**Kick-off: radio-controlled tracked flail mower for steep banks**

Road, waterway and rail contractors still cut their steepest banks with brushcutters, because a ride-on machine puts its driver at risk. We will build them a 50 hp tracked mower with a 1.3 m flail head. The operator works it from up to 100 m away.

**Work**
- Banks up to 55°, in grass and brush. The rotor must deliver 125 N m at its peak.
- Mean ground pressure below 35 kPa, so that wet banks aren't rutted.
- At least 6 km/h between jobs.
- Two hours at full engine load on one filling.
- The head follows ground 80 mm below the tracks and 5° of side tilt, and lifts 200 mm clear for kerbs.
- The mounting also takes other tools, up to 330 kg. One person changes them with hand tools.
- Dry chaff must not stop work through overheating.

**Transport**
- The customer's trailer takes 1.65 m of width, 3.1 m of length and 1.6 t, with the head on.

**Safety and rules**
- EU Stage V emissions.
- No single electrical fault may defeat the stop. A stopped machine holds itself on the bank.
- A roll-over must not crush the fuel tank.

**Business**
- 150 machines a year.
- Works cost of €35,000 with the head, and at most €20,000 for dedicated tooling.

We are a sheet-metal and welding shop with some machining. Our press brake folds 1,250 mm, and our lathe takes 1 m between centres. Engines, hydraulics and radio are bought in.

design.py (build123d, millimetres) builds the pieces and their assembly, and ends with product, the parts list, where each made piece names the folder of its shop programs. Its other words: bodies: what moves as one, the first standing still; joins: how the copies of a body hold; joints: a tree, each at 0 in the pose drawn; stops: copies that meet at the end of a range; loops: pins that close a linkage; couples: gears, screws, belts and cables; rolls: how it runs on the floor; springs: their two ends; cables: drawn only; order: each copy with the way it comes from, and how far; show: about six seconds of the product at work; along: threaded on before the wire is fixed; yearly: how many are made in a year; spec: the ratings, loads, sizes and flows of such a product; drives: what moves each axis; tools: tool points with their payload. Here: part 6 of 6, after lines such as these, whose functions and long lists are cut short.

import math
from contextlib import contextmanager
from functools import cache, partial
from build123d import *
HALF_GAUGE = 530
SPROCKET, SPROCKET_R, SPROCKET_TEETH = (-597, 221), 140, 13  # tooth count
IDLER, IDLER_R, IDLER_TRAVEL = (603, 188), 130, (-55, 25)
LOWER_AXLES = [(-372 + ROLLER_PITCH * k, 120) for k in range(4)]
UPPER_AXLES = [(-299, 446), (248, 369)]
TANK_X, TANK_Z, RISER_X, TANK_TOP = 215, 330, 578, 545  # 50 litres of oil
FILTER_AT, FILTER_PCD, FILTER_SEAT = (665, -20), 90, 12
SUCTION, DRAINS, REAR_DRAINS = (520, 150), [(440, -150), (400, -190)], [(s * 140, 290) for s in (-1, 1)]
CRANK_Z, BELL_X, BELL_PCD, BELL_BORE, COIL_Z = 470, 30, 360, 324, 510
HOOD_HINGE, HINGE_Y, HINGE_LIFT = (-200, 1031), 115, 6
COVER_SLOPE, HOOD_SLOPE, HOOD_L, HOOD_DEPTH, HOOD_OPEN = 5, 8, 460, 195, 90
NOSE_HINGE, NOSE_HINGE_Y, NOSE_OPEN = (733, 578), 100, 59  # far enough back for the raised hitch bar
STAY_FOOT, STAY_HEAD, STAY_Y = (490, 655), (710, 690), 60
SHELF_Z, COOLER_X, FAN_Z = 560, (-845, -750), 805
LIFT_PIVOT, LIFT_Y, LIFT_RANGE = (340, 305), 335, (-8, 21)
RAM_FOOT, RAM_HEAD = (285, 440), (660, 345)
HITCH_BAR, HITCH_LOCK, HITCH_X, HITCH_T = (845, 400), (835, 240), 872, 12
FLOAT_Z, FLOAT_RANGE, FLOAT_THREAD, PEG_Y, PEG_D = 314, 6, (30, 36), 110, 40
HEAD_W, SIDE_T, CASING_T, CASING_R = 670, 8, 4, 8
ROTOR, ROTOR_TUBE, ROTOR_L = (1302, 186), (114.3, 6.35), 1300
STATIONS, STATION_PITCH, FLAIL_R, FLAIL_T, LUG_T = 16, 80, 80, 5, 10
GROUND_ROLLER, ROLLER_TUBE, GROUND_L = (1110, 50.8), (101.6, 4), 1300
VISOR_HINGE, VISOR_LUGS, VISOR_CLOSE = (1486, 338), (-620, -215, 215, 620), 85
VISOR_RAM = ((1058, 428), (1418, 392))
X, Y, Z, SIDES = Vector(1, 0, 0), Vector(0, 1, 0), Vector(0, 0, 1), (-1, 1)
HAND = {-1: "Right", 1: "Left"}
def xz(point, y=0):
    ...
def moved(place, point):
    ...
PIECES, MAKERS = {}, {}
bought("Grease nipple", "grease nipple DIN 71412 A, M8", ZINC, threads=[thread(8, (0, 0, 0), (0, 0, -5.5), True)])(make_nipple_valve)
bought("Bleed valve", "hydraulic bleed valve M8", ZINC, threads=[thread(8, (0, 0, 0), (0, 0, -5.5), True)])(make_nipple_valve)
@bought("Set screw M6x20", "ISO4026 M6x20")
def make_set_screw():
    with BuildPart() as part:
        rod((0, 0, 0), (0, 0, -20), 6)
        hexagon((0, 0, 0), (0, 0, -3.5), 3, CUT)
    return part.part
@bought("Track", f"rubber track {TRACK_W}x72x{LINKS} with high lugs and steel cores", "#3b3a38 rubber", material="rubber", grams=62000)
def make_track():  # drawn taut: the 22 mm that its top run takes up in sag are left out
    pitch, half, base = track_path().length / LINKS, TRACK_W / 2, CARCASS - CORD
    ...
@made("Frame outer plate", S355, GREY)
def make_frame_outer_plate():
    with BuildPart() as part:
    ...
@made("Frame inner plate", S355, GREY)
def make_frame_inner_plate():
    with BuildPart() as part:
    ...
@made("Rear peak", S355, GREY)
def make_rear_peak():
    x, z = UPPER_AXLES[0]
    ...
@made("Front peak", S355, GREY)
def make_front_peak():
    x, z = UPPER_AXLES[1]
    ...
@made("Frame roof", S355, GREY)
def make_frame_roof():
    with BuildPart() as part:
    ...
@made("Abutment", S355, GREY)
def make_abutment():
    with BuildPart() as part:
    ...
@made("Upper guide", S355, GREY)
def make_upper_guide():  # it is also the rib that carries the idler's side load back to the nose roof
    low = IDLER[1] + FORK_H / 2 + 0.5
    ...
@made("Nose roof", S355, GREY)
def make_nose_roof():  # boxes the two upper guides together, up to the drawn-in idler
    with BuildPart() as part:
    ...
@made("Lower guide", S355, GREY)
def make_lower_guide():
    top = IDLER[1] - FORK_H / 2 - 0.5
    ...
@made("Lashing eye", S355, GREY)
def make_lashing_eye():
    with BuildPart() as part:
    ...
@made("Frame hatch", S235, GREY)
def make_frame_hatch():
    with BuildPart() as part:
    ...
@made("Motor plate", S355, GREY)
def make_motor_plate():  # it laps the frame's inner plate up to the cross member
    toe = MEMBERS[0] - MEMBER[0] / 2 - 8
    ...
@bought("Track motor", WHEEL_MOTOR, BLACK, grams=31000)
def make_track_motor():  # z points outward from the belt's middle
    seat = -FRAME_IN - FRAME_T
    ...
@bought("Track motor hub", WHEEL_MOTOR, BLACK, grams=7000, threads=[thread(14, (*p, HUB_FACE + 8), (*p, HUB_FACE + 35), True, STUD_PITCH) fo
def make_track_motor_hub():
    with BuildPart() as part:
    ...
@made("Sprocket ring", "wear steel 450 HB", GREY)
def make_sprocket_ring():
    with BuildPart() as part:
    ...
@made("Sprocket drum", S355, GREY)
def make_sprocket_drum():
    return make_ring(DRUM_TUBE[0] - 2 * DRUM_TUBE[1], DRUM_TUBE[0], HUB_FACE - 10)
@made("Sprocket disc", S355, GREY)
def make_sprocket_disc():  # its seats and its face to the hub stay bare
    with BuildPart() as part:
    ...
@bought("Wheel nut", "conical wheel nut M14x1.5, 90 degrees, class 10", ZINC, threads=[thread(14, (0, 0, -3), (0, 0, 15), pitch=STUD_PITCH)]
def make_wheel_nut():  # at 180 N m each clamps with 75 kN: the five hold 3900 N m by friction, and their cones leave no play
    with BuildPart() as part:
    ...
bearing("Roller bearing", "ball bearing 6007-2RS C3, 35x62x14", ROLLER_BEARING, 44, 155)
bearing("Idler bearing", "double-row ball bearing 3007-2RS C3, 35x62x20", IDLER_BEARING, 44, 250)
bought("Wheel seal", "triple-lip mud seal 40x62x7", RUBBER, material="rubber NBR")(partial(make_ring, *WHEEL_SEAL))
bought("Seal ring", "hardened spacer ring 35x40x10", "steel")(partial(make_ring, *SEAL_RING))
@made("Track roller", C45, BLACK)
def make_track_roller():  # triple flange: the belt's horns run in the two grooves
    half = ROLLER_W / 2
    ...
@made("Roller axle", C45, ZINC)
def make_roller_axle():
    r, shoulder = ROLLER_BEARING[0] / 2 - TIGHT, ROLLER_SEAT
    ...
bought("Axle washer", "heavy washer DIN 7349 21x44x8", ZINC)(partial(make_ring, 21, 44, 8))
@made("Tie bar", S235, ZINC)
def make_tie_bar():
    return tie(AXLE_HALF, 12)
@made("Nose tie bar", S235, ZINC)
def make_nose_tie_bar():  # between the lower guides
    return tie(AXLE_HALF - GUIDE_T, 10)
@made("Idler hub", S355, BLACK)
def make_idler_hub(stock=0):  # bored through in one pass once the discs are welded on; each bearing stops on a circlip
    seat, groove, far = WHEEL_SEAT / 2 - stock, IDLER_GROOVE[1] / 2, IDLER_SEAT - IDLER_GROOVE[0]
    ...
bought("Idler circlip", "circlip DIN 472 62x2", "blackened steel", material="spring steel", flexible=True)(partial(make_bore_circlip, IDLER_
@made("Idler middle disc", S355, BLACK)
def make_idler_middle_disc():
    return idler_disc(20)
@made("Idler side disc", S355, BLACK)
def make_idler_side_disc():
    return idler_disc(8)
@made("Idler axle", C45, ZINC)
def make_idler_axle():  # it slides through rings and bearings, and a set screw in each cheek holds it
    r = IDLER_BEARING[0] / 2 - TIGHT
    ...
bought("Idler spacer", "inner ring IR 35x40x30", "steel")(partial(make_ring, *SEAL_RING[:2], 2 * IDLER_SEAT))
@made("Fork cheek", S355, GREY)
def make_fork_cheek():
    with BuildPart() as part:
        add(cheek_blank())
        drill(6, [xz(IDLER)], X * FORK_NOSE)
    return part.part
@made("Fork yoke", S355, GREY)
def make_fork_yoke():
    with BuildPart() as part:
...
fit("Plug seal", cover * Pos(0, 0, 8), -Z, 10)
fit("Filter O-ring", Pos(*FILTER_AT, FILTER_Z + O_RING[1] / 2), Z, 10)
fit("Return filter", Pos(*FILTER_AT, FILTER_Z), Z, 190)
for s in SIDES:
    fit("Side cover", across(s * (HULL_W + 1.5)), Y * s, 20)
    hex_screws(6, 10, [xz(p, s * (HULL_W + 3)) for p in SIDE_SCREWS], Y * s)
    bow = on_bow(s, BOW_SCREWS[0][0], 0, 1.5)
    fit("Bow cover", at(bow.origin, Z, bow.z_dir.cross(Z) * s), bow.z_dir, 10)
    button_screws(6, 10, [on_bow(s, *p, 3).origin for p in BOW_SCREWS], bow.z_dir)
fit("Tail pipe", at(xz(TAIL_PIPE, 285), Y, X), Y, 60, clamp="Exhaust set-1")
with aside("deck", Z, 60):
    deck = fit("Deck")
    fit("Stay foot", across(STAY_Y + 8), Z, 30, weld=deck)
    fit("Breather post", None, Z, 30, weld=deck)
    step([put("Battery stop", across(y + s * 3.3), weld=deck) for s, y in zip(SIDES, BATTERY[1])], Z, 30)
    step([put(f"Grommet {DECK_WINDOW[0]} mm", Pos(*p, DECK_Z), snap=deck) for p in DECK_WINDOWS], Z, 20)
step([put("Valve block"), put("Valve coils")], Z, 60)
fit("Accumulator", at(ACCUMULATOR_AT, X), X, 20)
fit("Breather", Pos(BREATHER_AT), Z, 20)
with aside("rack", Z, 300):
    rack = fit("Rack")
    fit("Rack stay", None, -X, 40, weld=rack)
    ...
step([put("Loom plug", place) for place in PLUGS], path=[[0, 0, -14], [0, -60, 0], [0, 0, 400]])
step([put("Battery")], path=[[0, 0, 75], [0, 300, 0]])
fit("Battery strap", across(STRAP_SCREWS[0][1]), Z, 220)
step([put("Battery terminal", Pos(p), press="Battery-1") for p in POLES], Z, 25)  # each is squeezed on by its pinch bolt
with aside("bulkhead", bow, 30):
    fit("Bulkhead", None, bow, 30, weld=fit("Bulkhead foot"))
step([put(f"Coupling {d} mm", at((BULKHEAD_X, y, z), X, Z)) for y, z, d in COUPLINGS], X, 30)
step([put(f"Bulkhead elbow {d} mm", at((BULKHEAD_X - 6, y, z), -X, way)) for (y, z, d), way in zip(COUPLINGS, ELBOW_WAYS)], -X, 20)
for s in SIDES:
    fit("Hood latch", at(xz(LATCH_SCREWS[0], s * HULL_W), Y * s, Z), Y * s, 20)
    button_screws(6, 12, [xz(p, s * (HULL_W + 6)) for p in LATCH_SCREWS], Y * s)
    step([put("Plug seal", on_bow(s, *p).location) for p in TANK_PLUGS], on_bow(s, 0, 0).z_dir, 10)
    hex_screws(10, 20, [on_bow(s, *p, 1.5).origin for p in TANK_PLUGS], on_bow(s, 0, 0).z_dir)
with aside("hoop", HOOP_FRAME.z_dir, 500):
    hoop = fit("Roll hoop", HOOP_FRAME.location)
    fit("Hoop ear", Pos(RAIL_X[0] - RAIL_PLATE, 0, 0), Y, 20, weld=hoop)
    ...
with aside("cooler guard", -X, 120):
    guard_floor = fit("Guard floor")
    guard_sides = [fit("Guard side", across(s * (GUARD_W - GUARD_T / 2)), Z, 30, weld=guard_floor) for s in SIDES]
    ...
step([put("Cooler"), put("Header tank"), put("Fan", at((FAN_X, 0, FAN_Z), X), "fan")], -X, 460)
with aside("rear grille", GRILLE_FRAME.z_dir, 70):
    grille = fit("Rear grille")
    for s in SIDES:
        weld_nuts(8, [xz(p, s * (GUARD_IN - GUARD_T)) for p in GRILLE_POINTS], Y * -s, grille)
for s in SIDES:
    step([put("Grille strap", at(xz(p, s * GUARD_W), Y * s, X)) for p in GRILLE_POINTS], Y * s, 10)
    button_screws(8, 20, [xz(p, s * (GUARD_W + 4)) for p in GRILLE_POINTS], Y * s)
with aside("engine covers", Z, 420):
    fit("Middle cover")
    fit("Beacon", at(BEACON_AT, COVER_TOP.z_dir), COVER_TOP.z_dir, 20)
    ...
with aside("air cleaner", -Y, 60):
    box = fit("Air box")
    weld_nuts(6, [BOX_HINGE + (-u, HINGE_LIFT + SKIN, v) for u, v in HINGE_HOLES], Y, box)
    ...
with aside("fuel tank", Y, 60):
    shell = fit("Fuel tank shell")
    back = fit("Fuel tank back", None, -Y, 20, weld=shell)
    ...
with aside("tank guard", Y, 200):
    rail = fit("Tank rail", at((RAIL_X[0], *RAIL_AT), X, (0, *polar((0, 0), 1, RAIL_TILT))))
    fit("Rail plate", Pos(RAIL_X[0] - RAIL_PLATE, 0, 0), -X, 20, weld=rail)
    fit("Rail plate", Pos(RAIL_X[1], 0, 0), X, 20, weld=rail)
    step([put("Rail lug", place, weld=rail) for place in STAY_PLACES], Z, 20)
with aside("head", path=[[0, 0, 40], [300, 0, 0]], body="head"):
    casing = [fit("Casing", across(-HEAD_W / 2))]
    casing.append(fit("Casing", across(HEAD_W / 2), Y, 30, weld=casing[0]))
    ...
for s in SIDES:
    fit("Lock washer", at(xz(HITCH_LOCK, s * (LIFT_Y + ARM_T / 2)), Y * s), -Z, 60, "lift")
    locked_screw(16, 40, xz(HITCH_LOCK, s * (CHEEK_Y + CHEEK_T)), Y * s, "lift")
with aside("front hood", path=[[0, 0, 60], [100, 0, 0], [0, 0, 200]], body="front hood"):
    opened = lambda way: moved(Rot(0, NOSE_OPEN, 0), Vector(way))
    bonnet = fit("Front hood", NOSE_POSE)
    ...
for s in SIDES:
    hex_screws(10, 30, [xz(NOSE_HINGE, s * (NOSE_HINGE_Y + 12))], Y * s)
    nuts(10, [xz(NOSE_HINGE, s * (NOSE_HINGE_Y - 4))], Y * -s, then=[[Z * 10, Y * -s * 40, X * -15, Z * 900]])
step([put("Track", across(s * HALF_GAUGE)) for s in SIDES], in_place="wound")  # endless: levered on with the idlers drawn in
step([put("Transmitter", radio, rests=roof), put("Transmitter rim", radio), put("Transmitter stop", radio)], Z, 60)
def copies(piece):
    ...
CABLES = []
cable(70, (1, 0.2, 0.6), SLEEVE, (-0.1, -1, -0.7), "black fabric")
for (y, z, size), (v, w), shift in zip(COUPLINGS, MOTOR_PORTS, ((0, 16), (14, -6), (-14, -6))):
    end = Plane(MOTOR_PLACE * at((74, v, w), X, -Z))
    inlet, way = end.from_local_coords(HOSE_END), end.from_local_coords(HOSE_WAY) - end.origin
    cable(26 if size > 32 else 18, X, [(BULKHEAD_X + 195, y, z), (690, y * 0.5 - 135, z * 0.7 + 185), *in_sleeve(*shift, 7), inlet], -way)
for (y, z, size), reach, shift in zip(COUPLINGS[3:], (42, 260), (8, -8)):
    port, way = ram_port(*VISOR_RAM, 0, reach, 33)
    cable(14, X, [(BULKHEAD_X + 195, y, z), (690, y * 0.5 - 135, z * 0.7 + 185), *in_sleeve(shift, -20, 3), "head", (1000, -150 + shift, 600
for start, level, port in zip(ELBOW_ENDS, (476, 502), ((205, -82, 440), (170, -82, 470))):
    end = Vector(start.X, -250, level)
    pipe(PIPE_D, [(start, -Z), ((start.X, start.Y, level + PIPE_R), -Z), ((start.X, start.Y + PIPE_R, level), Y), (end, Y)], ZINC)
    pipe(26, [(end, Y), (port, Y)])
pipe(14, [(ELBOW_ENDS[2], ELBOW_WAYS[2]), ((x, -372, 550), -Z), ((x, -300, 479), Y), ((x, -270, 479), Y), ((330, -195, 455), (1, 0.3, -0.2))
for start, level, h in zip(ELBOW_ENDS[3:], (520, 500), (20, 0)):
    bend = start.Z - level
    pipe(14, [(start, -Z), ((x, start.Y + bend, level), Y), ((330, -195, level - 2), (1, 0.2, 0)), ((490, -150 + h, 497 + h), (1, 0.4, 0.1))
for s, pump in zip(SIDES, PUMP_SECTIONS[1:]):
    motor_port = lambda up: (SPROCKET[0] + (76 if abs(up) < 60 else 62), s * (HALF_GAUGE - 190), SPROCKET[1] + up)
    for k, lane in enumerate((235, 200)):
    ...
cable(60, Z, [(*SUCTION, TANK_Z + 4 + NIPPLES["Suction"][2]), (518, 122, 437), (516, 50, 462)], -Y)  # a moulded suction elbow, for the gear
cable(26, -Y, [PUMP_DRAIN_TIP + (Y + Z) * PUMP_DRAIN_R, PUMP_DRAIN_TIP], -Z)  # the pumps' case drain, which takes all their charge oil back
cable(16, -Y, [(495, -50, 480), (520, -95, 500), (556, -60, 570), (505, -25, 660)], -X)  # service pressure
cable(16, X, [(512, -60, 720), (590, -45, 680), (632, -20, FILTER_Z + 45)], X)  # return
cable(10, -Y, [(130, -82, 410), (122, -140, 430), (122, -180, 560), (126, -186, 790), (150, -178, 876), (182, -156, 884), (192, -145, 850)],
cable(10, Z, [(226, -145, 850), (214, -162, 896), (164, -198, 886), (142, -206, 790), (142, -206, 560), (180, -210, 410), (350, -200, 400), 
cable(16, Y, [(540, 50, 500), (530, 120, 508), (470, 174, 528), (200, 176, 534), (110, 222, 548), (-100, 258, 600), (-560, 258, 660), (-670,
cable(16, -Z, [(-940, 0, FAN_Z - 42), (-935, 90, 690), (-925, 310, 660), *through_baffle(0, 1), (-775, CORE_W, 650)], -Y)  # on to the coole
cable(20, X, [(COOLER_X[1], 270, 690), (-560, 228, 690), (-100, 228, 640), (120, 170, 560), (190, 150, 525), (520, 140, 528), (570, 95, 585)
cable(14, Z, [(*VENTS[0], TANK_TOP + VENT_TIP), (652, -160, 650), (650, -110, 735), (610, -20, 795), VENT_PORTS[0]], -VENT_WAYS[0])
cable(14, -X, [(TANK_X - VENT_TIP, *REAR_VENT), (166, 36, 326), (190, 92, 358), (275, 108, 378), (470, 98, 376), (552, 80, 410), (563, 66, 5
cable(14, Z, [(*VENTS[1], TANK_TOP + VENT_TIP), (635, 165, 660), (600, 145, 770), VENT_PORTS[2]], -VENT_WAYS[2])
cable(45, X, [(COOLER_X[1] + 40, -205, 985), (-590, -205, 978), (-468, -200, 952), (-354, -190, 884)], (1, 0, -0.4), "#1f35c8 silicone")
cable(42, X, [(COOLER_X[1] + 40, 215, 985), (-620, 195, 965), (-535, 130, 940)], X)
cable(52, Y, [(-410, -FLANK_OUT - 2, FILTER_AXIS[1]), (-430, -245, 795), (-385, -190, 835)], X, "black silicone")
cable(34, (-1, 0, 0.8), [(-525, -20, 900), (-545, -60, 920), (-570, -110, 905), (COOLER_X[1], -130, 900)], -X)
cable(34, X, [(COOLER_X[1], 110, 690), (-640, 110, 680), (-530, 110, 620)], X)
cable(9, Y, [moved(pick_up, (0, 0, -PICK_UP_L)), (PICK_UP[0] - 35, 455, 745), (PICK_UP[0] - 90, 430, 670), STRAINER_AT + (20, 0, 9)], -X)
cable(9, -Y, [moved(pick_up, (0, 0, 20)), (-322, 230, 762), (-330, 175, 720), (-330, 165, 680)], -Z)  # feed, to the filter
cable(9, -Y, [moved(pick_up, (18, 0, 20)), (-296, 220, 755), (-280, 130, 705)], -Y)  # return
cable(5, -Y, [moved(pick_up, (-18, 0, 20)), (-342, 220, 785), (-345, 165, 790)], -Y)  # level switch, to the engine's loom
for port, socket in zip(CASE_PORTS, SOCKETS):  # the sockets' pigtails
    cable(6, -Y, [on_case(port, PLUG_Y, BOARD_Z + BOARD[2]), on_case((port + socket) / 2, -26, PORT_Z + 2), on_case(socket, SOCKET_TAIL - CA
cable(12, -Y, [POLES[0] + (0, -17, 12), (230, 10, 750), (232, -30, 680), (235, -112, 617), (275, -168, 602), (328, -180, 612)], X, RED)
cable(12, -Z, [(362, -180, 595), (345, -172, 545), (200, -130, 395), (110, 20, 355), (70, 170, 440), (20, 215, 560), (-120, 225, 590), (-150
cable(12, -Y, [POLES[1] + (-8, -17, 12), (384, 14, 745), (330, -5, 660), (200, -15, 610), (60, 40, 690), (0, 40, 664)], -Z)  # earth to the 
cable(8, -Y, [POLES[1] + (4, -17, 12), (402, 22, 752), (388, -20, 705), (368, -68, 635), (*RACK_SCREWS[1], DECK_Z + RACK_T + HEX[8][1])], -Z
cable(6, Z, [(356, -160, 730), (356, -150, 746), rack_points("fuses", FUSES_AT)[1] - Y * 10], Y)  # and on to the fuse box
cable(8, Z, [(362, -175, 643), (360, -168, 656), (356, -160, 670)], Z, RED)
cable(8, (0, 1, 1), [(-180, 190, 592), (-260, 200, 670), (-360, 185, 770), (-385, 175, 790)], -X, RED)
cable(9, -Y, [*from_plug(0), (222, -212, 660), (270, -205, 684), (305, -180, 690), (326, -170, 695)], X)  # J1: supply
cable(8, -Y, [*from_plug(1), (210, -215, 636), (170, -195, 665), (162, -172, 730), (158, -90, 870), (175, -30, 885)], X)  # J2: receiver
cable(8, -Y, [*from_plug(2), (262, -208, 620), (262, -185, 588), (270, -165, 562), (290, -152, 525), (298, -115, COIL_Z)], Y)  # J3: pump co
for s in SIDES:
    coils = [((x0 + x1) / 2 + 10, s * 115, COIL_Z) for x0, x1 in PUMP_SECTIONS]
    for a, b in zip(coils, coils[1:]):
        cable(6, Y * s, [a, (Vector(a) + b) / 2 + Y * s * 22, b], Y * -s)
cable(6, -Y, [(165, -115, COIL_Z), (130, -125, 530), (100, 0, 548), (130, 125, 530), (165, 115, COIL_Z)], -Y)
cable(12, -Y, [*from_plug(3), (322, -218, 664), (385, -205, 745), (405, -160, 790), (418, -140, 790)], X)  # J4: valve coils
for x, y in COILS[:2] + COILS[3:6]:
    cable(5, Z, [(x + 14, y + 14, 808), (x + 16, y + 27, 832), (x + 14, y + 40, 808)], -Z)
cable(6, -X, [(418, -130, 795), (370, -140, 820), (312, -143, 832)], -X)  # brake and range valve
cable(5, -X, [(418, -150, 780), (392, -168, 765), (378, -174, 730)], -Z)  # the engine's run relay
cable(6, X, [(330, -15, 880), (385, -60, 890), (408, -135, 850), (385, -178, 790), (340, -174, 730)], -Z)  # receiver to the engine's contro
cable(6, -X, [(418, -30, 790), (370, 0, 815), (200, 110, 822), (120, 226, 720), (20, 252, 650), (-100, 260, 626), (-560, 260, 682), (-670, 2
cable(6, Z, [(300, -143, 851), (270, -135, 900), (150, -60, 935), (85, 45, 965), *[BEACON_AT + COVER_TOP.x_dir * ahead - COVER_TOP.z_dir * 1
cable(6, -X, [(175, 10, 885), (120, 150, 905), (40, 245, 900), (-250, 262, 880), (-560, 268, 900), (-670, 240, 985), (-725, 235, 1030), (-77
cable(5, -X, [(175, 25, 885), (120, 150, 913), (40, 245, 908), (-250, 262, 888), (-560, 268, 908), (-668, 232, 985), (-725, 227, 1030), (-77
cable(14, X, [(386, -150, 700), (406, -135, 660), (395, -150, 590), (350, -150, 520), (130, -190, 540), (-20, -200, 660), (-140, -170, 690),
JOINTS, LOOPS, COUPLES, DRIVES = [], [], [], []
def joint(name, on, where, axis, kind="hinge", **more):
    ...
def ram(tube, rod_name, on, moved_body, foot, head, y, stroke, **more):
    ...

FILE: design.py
def drive(name, by, rated, peak, speed, brake=False):
    DRIVES.append({"joint": name, "by": by, "rated": rated, "peak": peak, "speed": speed, "brake": brake})


SHUT = {"front hood": -NOSE_OPEN}
joint("lift", "hull", xz(LIFT_PIVOT), -Y, range=list(LIFT_RANGE), after=SHUT)
drive("lift", ["Lift barrel-1", "Lift rod-1"], 4650, 5150, 7, True)  # two rams of 1210 mm2 at 180 and 200 bar, on a lever of 107 mm or more
for n, s in enumerate(SIDES, 1):
    hand, middle = HAND[s].lower(), s * HALF_GAUGE
    joint(f"{hand} sprocket", "hull", xz(SPROCKET, middle), Y)
    drive(f"{hand} sprocket", [f"Track motor-{n}", f"Track motor hub-{n}"], 1900, 3000, 780, True)  # 675 cc at 200 and 320 bar; 7 km/h in the fast range
    joint(f"{hand} tension", "hull", xz(IDLER, middle), X, "slide", moves=f"{hand} fork", range=list(IDLER_TRAVEL))
    drive(f"{hand} tension", [f"Tension cylinder-{n}", f"Tension rod-{n}"], 7800, 43000, 20, True)  # 50 mm bore at the reducing valve's 40 bar and the relief's 220
    joint(f"{hand} idler", f"{hand} fork", xz(IDLER, middle), Y)
    COUPLES.append({"follows": f"{hand} idler", "drive": f"{hand} sprocket", "between": [f"Idler middle disc-{n}", f"Sprocket ring-{n}"], "belt": f"Track-{n}"})
    for k, point in enumerate(LOWER_AXLES + UPPER_AXLES, 1):
        joint(f"{hand} roller {k}", "hull", xz(point, middle), Y)
        COUPLES.append({"follows": f"{hand} roller {k}", "drive": f"{hand} sprocket", "between": [f"Track roller-{6 * (n - 1) + k}", f"Sprocket ring-{n}"], "belt": f"Track-{n}"})
    ram(f"{hand} lift barrel", f"{hand} lift rod", "hull", "lift", RAM_FOOT, RAM_HEAD, s * LIFT_Y, (LIFT_SHORT - LIFT_L, LIFT_LONG - LIFT_L))
joint("float", "lift", (HITCH_X, 0, FLOAT_Z), X, moves="head", range=[-FLOAT_RANGE, FLOAT_RANGE], after={**SHUT, "lift": 12})
joint("rotor", "head", xz(ROTOR), Y)
joint("motor shaft", "head", xz(MOTOR_AXIS, -HEAD_W), Y)
COUPLES.append({"follows": "motor shaft", "drive": "rotor", "between": ["Motor pulley-1", "Rotor pulley-1"], "belt": "Drive belt-1"})
drive("rotor", ["Flail motor-1", "Flail motor shaft-1"], 95, 125, 17900)  # 30 cc at 240 and 320 bar, geared up 170:150; 80 l/min gives 2990 rpm
for k in range(2 * STATIONS):
    joint(f"flail {k + 1}", "rotor", moved(STATION_PLACES[k // 2], (FLAIL_R, 0, 0)), Y, slack=True)
joint("ground roller", "head", xz(GROUND_ROLLER), Y)
joint("head hood", "head", xz(VISOR_HINGE), Y, range=[0, VISOR_CLOSE])
ram("hood barrel", "hood rod", "head", "head hood", *VISOR_RAM, 0, (0, VISOR_LONG - VISOR_SHORT))
drive("head hood", ["Hood barrel-1", "Hood rod-1"], 160, 184, 40, True)  # 490 mm2 at 70 and 80 bar, on a lever of 47 mm or more
joint("engine hood", "hull", xz(HOOD_HINGE), Y, range=[-HOOD_OPEN, 0], holds_by=["Hinge fixed leaf-1", "Hinge moving leaf-1"])
joint("front hood", "hull", xz(NOSE_HINGE), Y, range=[-NOSE_OPEN, 0], holds_by=["Stay tube-1", "Stay rod-1"])
ram("stay tube", "stay rod", "hull", "front hood", STAY_FOOT, STAY_OPEN, STAY_Y, (STAY_SHUT - STAY_L, 0))
joint("air door", "hull", BOX_HINGE, -Z, range=[0, HINGE_STOP], holds_by=["Hinge fixed leaf-3", "Hinge moving leaf-3"])
joint("crank", "hull", (0, 0, CRANK_Z), X)
drive("crank", ["Engine-1", "Crankshaft-1"], 123, 165, 16800)
joint("fan", "hull", (FAN_X, 0, FAN_Z), X)
drive("fan", ["Cooler-1", "Fan-1"], 6, 9, 16800)  # 5.5 cc at 80 and 120 bar, on the 17 l/min of its own gear pump

if __name__ == "__main__":
    assembly = Compound(children=[
        *copies("Hull floor"),  # Hull floor
        *copies("Right hull side"),  # Right hull side
        *copies("Left hull side"),  # Left hull side
        *copies("Hull back"),  # Hull back
        *copies("Weld nut M10"),  # Weld nut M10
        *copies("Flank pad"),  # Flank pad
        *copies("Cross member"),  # Cross member
        *copies("Oil tank top"),  # Oil tank top
        *copies("Filter seat"),  # Filter seat
        *copies("Suction nipple"),  # Suction nipple
        *copies("Pump drain nipple"),  # Pump drain nipple
        *copies("Suction tube"),  # Suction tube
        *copies("Suction elbow"),  # Suction elbow
        *copies("Tank baffle"),  # Tank baffle
        *copies("Buffer seat"),  # Buffer seat
        *copies("Drain nipple"),  # Drain nipple
        *copies("Clean-out ring"),  # Clean-out ring
        *copies("Bow lug"),  # Bow lug
        *copies("Deck ledge"),  # Deck ledge
        *copies("Engine bracket"),  # Engine bracket
        *copies("Middle arch"),  # Middle arch
        *copies("Arch ear"),  # Arch ear
        *copies("Lift plate"),  # Lift plate
        *copies("Frame inner plate"),  # Frame inner plate
        *copies("Abutment"),  # Abutment
        *copies("Upper guide"),  # Upper guide
        *copies("Nose roof"),  # Nose roof
        *copies("Frame outer plate"),  # Frame outer plate
        *copies("Lashing eye"),  # Lashing eye
        *copies("Frame roof"),  # Frame roof
        *copies("Rear peak"),  # Rear peak
        *copies("Front peak"),  # Front peak
        *copies("Motor plate"),  # Motor plate
        *copies("Motor gusset"),  # Motor gusset
        *copies("Post"),  # Post
        *copies("Outrigger"),  # Outrigger
        *copies("Hoop seat"),  # Hoop seat
        *copies("Lift tube"),  # Lift tube
        *copies("Lift arm"),  # Lift arm
        *copies("Hitch bar"),  # Hitch bar
        *copies("Arm boss"),  # Arm boss
        *copies("Arm bush"),  # Arm bush
        *copies("Rod bush"),  # Rod bush
        *copies("Lift barrel"),  # Lift barrel
        *copies("Lift rod"),  # Lift rod
        *copies("Lift pin"),  # Lift pin
        *copies("Hex screw M8x16"),  # Hex screw M8x16
        *copies("Rod pin"),  # Rod pin
        *copies("Axle washer"),  # Axle washer
        *copies("Lock nut M20"),  # Lock nut M20
        *copies("Fork yoke"),  # Fork yoke
        *copies("Fork cheek"),  # Fork cheek
        *copies("Tension cylinder"),  # Tension cylinder
        *copies("Tension rod"),  # Tension rod
        *copies("Hex screw M12x40"),  # Hex screw M12x40
        *copies("Idler hub"),  # Idler hub
        *copies("Idler middle disc"),  # Idler middle disc
        *copies("Idler side disc"),  # Idler side disc
        *copies("Idler circlip"),  # Idler circlip
        *copies("Idler spacer"),  # Idler spacer
        *copies("Idler bearing inner"),  # Idler bearing inner
        *copies("Idler bearing outer"),  # Idler bearing outer
        *copies("Seal ring"),  # Seal ring
        *copies("Wheel seal"),  # Wheel seal
        *copies("Idler axle"),  # Idler axle
        *copies("Set screw M6x20"),  # Set screw M6x20
        *copies("Hex screw M12x25"),  # Hex screw M12x25
        *copies("Bleed valve"),  # Bleed valve
        *copies("Lower guide"),  # Lower guide
        *copies("Hex screw M10x16"),  # Hex screw M10x16
        *copies("Nose tie bar"),  # Nose tie bar
        *copies("Hex screw M10x35"),  # Hex screw M10x35
        *copies("Tie bar"),  # Tie bar
        *copies("Track roller"),  # Track roller
        *copies("Roller axle"),  # Roller axle
        *copies("Roller bearing inner"),  # Roller bearing inner
        *copies("Roller bearing outer"),  # Roller bearing outer
        *copies("Cap screw M20x40"),  # Cap screw M20x40
        *copies("Frame hatch"),  # Frame hatch
        *copies("Hex screw M6x10"),  # Hex screw M6x10
        *copies("Track motor"),  # Track motor
        *copies("Track motor hub"),  # Track motor hub
        *copies("Hex screw M12x35"),  # Hex screw M12x35
        *copies("Sprocket drum"),  # Sprocket drum
        *copies("Sprocket ring"),  # Sprocket ring
        *copies("Sprocket disc"),  # Sprocket disc
        *copies("Wheel nut"),  # Wheel nut
        *copies("Grommet 76 mm"),  # Grommet 76 mm
        *copies("Grommet 38 mm"),  # Grommet 38 mm
        *copies("Grommet 106 mm"),  # Grommet 106 mm
        *copies("Grommet 24 mm"),  # Grommet 24 mm
        *copies("Type plate"),  # Type plate
        *copies("Plate pin"),  # Plate pin
        *copies("Engine mount"),  # Engine mount
        *copies("Lock nut M12"),  # Lock nut M12
        *copies("Pump buffer"),  # Pump buffer
        *copies("Engine"),  # Engine
        *copies("Exhaust set"),  # Exhaust set
        *copies("Crankshaft"),  # Crankshaft
        *copies("Pump coupling"),  # Pump coupling
        *copies("Hex screw M10x30"),  # Hex screw M10x30
        *copies("Pump plate"),  # Pump plate
        *copies("Pump stack"),  # Pump stack
        *copies("Pump shaft"),  # Pump shaft
        *copies("Hex screw M12x30"),  # Hex screw M12x30
        *copies("Suction strainer"),  # Suction strainer
        *copies("Clean-out gasket"),  # Clean-out gasket
        *copies("Clean-out cover"),  # Clean-out cover
        *copies("Button screw M8x20"),  # Button screw M8x20
        *copies("Plug seal"),  # Plug seal
        *copies("Button screw M10x10"),  # Button screw M10x10
        *copies("Filter O-ring"),  # Filter O-ring
        *copies("Return filter"),  # Return filter
        *copies("Hex screw M6x16"),  # Hex screw M6x16
        *copies("Side cover"),  # Side cover
        *copies("Bow cover"),  # Bow cover
        *copies("Button screw M6x10"),  # Button screw M6x10
        *copies("Tail pipe"),  # Tail pipe
        *copies("Deck"),  # Deck
        *copies("Stay foot"),  # Stay foot
        *copies("Breather post"),  # Breather post
        *copies("Battery stop"),  # Battery stop
        *copies("Grommet 216 mm"),  # Grommet 216 mm
        *copies("Valve block"),  # Valve block
        *copies("Valve coils"),  # Valve coils
        *copies("Accumulator"),  # Accumulator
        *copies("Breather"),  # Breather
        *copies("Rack"),  # Rack
        *copies("Rack stay"),  # Rack stay
        *copies("Grommet 50 mm"),  # Grommet 50 mm
        *copies("Control case"),  # Control case
        *copies("Loom socket"),  # Loom socket
        *copies("Socket nut"),  # Socket nut
        *copies("Control board"),  # Control board
        *copies("Case screw"),  # Case screw
        *copies("Lid gasket"),  # Lid gasket
        *copies("Control lid"),  # Control lid
        *copies("Washer M6"),  # Washer M6
        *copies("Hex screw M6x12"),  # Hex screw M6x12
        *copies("Fuse box"),  # Fuse box
        *copies("Cap screw M6x12"),  # Cap screw M6x12
        *copies("Isolator"),  # Isolator
        *copies("Brake valve"),  # Brake valve
        *copies("Cap screw M6x60"),  # Cap screw M6x60
        *copies("Receiver"),  # Receiver
        *copies("Loom plug"),  # Loom plug
        *copies("Battery"),  # Battery
        *copies("Battery strap"),  # Battery strap
        *copies("Hex screw M8x12"),  # Hex screw M8x12
        *copies("Battery terminal"),  # Battery terminal
        *copies("Bulkhead foot"),  # Bulkhead foot
        *copies("Bulkhead"),  # Bulkhead
        *copies("Hex screw M10x25"),  # Hex screw M10x25
        *copies("Coupling 42 mm"),  # Coupling 42 mm
        *copies("Coupling 32 mm"),  # Coupling 32 mm
        *copies("Bulkhead elbow 42 mm"),  # Bulkhead elbow 42 mm
        *copies("Bulkhead elbow 32 mm"),  # Bulkhead elbow 32 mm
        *copies("Hood latch"),  # Hood latch
        *copies("Button screw M6x12"),  # Button screw M6x12
        *copies("Hex screw M10x20"),  # Hex screw M10x20
        *copies("Roll hoop"),  # Roll hoop
        *copies("Hoop ear"),  # Hoop ear
        *copies("Hoop foot"),  # Hoop foot
        *copies("Hoop lug"),  # Hoop lug
        *copies("Hood rest"),  # Hood rest
        *copies("Rest cheek"),  # Rest cheek
        *copies("Hoop bar"),  # Hoop bar
        *copies("Hood magnet"),  # Hood magnet
        *copies("Lock nut M6"),  # Lock nut M6
        *copies("Guard floor"),  # Guard floor
        *copies("Guard side"),  # Guard side
        *copies("Shelf baffle"),  # Shelf baffle
        *copies("Cooler shelf"),  # Cooler shelf
        *copies("Cooler baffle"),  # Cooler baffle
        *copies("Guard roof"),  # Guard roof
        *copies("Guard rib"),  # Guard rib
        *copies("Guard bar"),  # Guard bar
        *copies("Core top seal"),  # Core top seal
        *copies("Core side seal"),  # Core side seal
        *copies("Grommet 30 mm"),  # Grommet 30 mm
        *copies("Aerial"),  # Aerial
        *copies("Aerial nut"),  # Aerial nut
        *copies("Stop button"),  # Stop button
        *copies("Stop button nut"),  # Stop button nut
        *copies("Cooler"),  # Cooler
        *copies("Header tank"),  # Header tank
        *copies("Fan"),  # Fan
        *copies("Rear grille"),  # Rear grille
        *copies("Weld nut M8"),  # Weld nut M8
        *copies("Grille strap"),  # Grille strap
        *copies("Middle cover"),  # Middle cover
        *copies("Beacon"),  # Beacon
        *copies("Hinge fixed leaf"),  # Hinge fixed leaf
        *copies("Hinge moving leaf"),  # Hinge moving leaf
        *copies("Hinge strip"),  # Hinge strip
        *copies("Button screw M6x20"),  # Button screw M6x20
        *copies("Engine hood"),  # Engine hood
        *copies("Air box"),  # Air box
        *copies("Weld nut M6"),  # Weld nut M6
        *copies("Air box facet"),  # Air box facet
        *copies("Air box end"),  # Air box end
        *copies("Air box back"),  # Air box back
        *copies("Box stay"),  # Box stay
        *copies("Hat tab"),  # Hat tab
        *copies("Air filter"),  # Air filter
        *copies("Rain cap"),  # Rain cap
        *copies("Intake hat"),  # Intake hat
        *copies("Hat peak"),  # Hat peak
        *copies("Air door"),  # Air door
        *copies("Air door end"),  # Air door end
        *copies("Air door facet"),  # Air door facet
        *copies("Door knob"),  # Door knob
        *copies("Fuel tank shell"),  # Fuel tank shell
        *copies("Fuel tank back"),  # Fuel tank back
        *copies("Fuel tank end"),  # Fuel tank end
        *copies("Fuel filler"),  # Fuel filler
        *copies("Tank ear"),  # Tank ear
        *copies("Fuel strainer"),  # Fuel strainer
        *copies("Fuel pick-up"),  # Fuel pick-up
        *copies("Tank rail"),  # Tank rail
        *copies("Rail plate"),  # Rail plate
        *copies("Rail lug"),  # Rail lug
        *copies("Casing"),  # Casing
        *copies("Front beam"),  # Front beam
        *copies("Beam lip"),  # Beam lip
        *copies("Liner rib"),  # Liner rib
        *copies("Middle liner"),  # Middle liner
        *copies("Side liner"),  # Side liner
        *copies("Drive side plate"),  # Drive side plate
        *copies("Plain side plate"),  # Plain side plate
        *copies("Jack lug"),  # Jack lug
        *copies("Guard post"),  # Guard post
        *copies("Guard tab"),  # Guard tab
        *copies("Side rib"),  # Side rib
        *copies("Spring anchor"),  # Spring anchor
        *copies("Beam lug"),  # Beam lug
        *copies("Tower back"),  # Tower back
        *copies("Float pin"),  # Float pin
        *copies("Tower web"),  # Tower web
        *copies("Tower wall"),  # Tower wall
        *copies("Tower rib"),  # Tower rib
        *copies("Tower floor"),  # Tower floor
        *copies("Tower top"),  # Tower top
        *copies("Rear flap"),  # Rear flap
        *copies("Clamp strip"),  # Clamp strip
        *copies("Button screw M8x25"),  # Button screw M8x25
        *copies("Lock nut M8"),  # Lock nut M8
        *copies("Rotor tube"),  # Rotor tube
        *copies("Drive stub"),  # Drive stub
        *copies("Plain stub"),  # Plain stub
        *copies("Rotor lug"),  # Rotor lug
        *copies("Balance weight"),  # Balance weight
        *copies("Flail bush"),  # Flail bush
        *copies("Flail"),  # Flail
        *copies("Hex screw M12x50"),  # Hex screw M12x50
        *copies("Inner sleeve"),  # Inner sleeve
        *copies("Bearing housing"),  # Bearing housing
        *copies("Rotor bearing inner"),  # Rotor bearing inner
        *copies("Rotor bearing outer"),  # Rotor bearing outer
        *copies("Bore circlip"),  # Bore circlip
        *copies("Inner seal"),  # Inner seal
        *copies("Circlip"),  # Circlip
        *copies("Outer sleeve"),  # Outer sleeve
        *copies("Outer seal"),  # Outer seal
        *copies("Grease nipple"),  # Grease nipple
        *copies("Slot cover"),  # Slot cover
        *copies("Bearing cover"),  # Bearing cover
        *copies("Hex screw M10x40"),  # Hex screw M10x40
        *copies("Skid web"),  # Skid web
        *copies("Skid runner"),  # Skid runner
        *copies("Roller tube"),  # Roller tube
        *copies("Roller end"),  # Roller end
        *copies("Ground bearing inner"),  # Ground bearing inner
        *copies("Ground bearing outer"),  # Ground bearing outer
        *copies("Ground seal"),  # Ground seal
        *copies("Roller bracket"),  # Roller bracket
        *copies("Roller stub"),  # Roller stub
        *copies("Washer M12"),  # Washer M12
        *copies("Flail motor"),  # Flail motor
        *copies("Flail motor shaft"),  # Flail motor shaft
        *copies("Hex screw M8x50"),  # Hex screw M8x50
        *copies("Hose end"),  # Hose end
        *copies("Rotor key"),  # Rotor key
        *copies("Rotor pulley"),  # Rotor pulley
        *copies("Motor pulley"),  # Motor pulley
        *copies("Drive belt"),  # Drive belt
        *copies("Belt guard lid"),  # Belt guard lid
        *copies("Belt guard half"),  # Belt guard half
        *copies("Ram foot"),  # Ram foot
        *copies("Tower ram lug"),  # Tower ram lug
        *copies("Head hood"),  # Head hood
        *copies("Head hood strip"),  # Head hood strip
        *copies("Hood end"),  # Hood end
        *copies("Hood lug"),  # Hood lug
        *copies("Hinge bush"),  # Hinge bush
        *copies("Hood stiffener"),  # Hood stiffener
        *copies("Hood ram lug"),  # Hood ram lug
        *copies("Lock nut M10"),  # Lock nut M10
        *copies("Front flap"),  # Front flap
        *copies("Hinge sleeve"),  # Hinge sleeve
        *copies("Hood barrel"),  # Hood barrel
        *copies("Hood rod"),  # Hood rod
        *copies("Ram sleeve"),  # Ram sleeve
        *copies("Hex screw M16x70"),  # Hex screw M16x70
        *copies("Lock nut M16"),  # Lock nut M16
        *copies("Hitch plate"),  # Hitch plate
        *copies("Float boss"),  # Float boss
        *copies("Hitch tube"),  # Hitch tube
        *copies("Hitch cheek"),  # Hitch cheek
        *copies("Cheek ear"),  # Cheek ear
        *copies("Float peg"),  # Float peg
        *copies("Thrust collar"),  # Thrust collar
        *copies("Hitch eye"),  # Hitch eye
        *copies("Spring post"),  # Spring post
        *copies("Float bush"),  # Float bush
        *copies("Thrust washer"),  # Thrust washer
        *copies("Float washer"),  # Float washer
        *copies("Wedge washer M16"),  # Wedge washer M16
        *copies("Hex screw M16x35"),  # Hex screw M16x35
        *copies("Eye bolt"),  # Eye bolt
        *copies("Balance spring"),  # Balance spring
        *copies("Lock washer"),  # Lock washer
        *copies("Hex screw M16x40"),  # Hex screw M16x40
        *copies("Front hood"),  # Front hood
        *copies("Hood nose"),  # Hood nose
        *copies("Nose hinge lug"),  # Nose hinge lug
        *copies("Stay lug"),  # Stay lug
        *copies("Spares box"),  # Spares box
        *copies("Rear edge trim"),  # Rear edge trim
        *copies("Sill trim"),  # Sill trim
        *copies("Latch keeper"),  # Latch keeper
        *copies("Button screw M6x16"),  # Button screw M6x16
        *copies("Stay tube"),  # Stay tube
        *copies("Stay rod"),  # Stay rod
        *copies("Hex screw M8x30"),  # Hex screw M8x30
        *copies("Track"),  # Track
        *copies("Transmitter"),  # Transmitter
        *copies("Transmitter rim"),  # Transmitter rim
        *copies("Transmitter stop"),  # Transmitter stop
    ])

product = {
    "name": "Radio-controlled tracked flail mower, 50 hp",
    "yearly": 150,
    "pieces": {name: PIECES[name] for name in PLACES},
    "bodies": BODIES,
    "joins": JOINS,
    "joints": JOINTS,
    "loops": LOOPS,
    "couples": COUPLES,
    "drives": DRIVES,
    "springs": SPRINGS,
    "stops": [{"joint": "front hood", "at": 0, "between": ["Bow lug-1", "Hood nose-1"]}],
    "rolls": {"along": [1, 0, 0], "wheels": [["ground roller", "Roller tube-1"]]},
    "tools": [{"on": "Hitch plate-1", "at": list(xz(ROTOR)), "payload_kg": 150}],  # on top of the head's 215 kg: over the linkage's rated 330
    # 12 V rail: battery 60 Ah and alternator 55 A, through the isolator to the starter (250 A) and the fuse box (60 A).
    # The battery's minus goes to the engine block, and to the rack for the hull and the fuse box.
    # Fuse box to the engine's controller, glow plugs and sensors (30 A), and to J1 of the control board: 20 A for the coils
    # (9 A in mowing, 13 A at most, at 14.4 V) and 5 A for logic and receiver. All are blade fuses, changed under the front hood.
    # J1 to J4 reach the looms through four sealed M23 sockets. The receiver's aerial stands on the cooler guard, on a coaxial lead.
    # 5 V rail: the board's regulator (0.5 A), for its processor and CAN driver. The receiver takes 12 V and CAN from J2,
    # and passes CAN and the start signal on to the engine's controller.
    # Stop: two loops leave J2, each through one safety relay of the receiver and one contact of the button, to the coils of K1 and K2.
    # Their 16 A contacts lie in series and feed every output and the engine's run relay: when either drops, the pumps centre,
    # the track brakes close, the lift holds and the engine stops. The processor tries each relay at every reset, and latches a stop.
    # J3: six pump coils (right track, left track and rotor, each both ways) fed from the high side by the drivers U11 to U13, held to 1.2 A by three shunts.
    # J4, on U14 to U20: lift up, lift down, two for float, hood open, hood shut, slacken the tracks, the fan's reversing valve,
    # brake release, fast range and beacon. A wire chafed to the hull only trips its driver, and moves nothing.
    "cables": CABLES,
    "order": STEPS[0],
    "show": [
        {"move": {"engine hood": -HOOD_OPEN, **SHUT}, "seconds": 1.2},
        {"move": {"lift": LIFT_RANGE[1], "head hood": VISOR_CLOSE, "crank": 720, "fan": 720}, "seconds": 1.5},
        {"move": {"float": FLOAT_RANGE - 1}, "seconds": 0.5},
        {"move": {"float": 0}, "seconds": 0.5},
        {"move": {"lift": 0, "rotor": 720, "crank": 1440, "fan": 1440}, "seconds": 1.2},
        {"move": {"rotor": 3600, "right sprocket": 360, "left sprocket": 360, "roll": SPROCKET_TEETH * LINK, "crank": 3600, "fan": 3600}, "seconds": 2.5, "steady": True},
    ],
    "spec": {
        "grams": 1420000,
        "volts": 12,
        "loads": [{"on": "Hitch plate-1", "newtons": 3240}, {"joint": "rotor", "newton_metres": 125}],
        "flows": [  # through the two vented tanks; all other passages are hoses
            {"of": "hydraulic oil", "bar": 0.1, "in": [*FILTER_AT, FILTER_Z - 180], "out": [*SUCTION, TANK_Z + 38], "bore": 36},
            {"of": "diesel", "bar": 0.1, "in": list(FILLER_AT + Z * 10), "out": list(moved(pick_up, (0, 0, 16))), "bore": 4},
        ],
    },
}
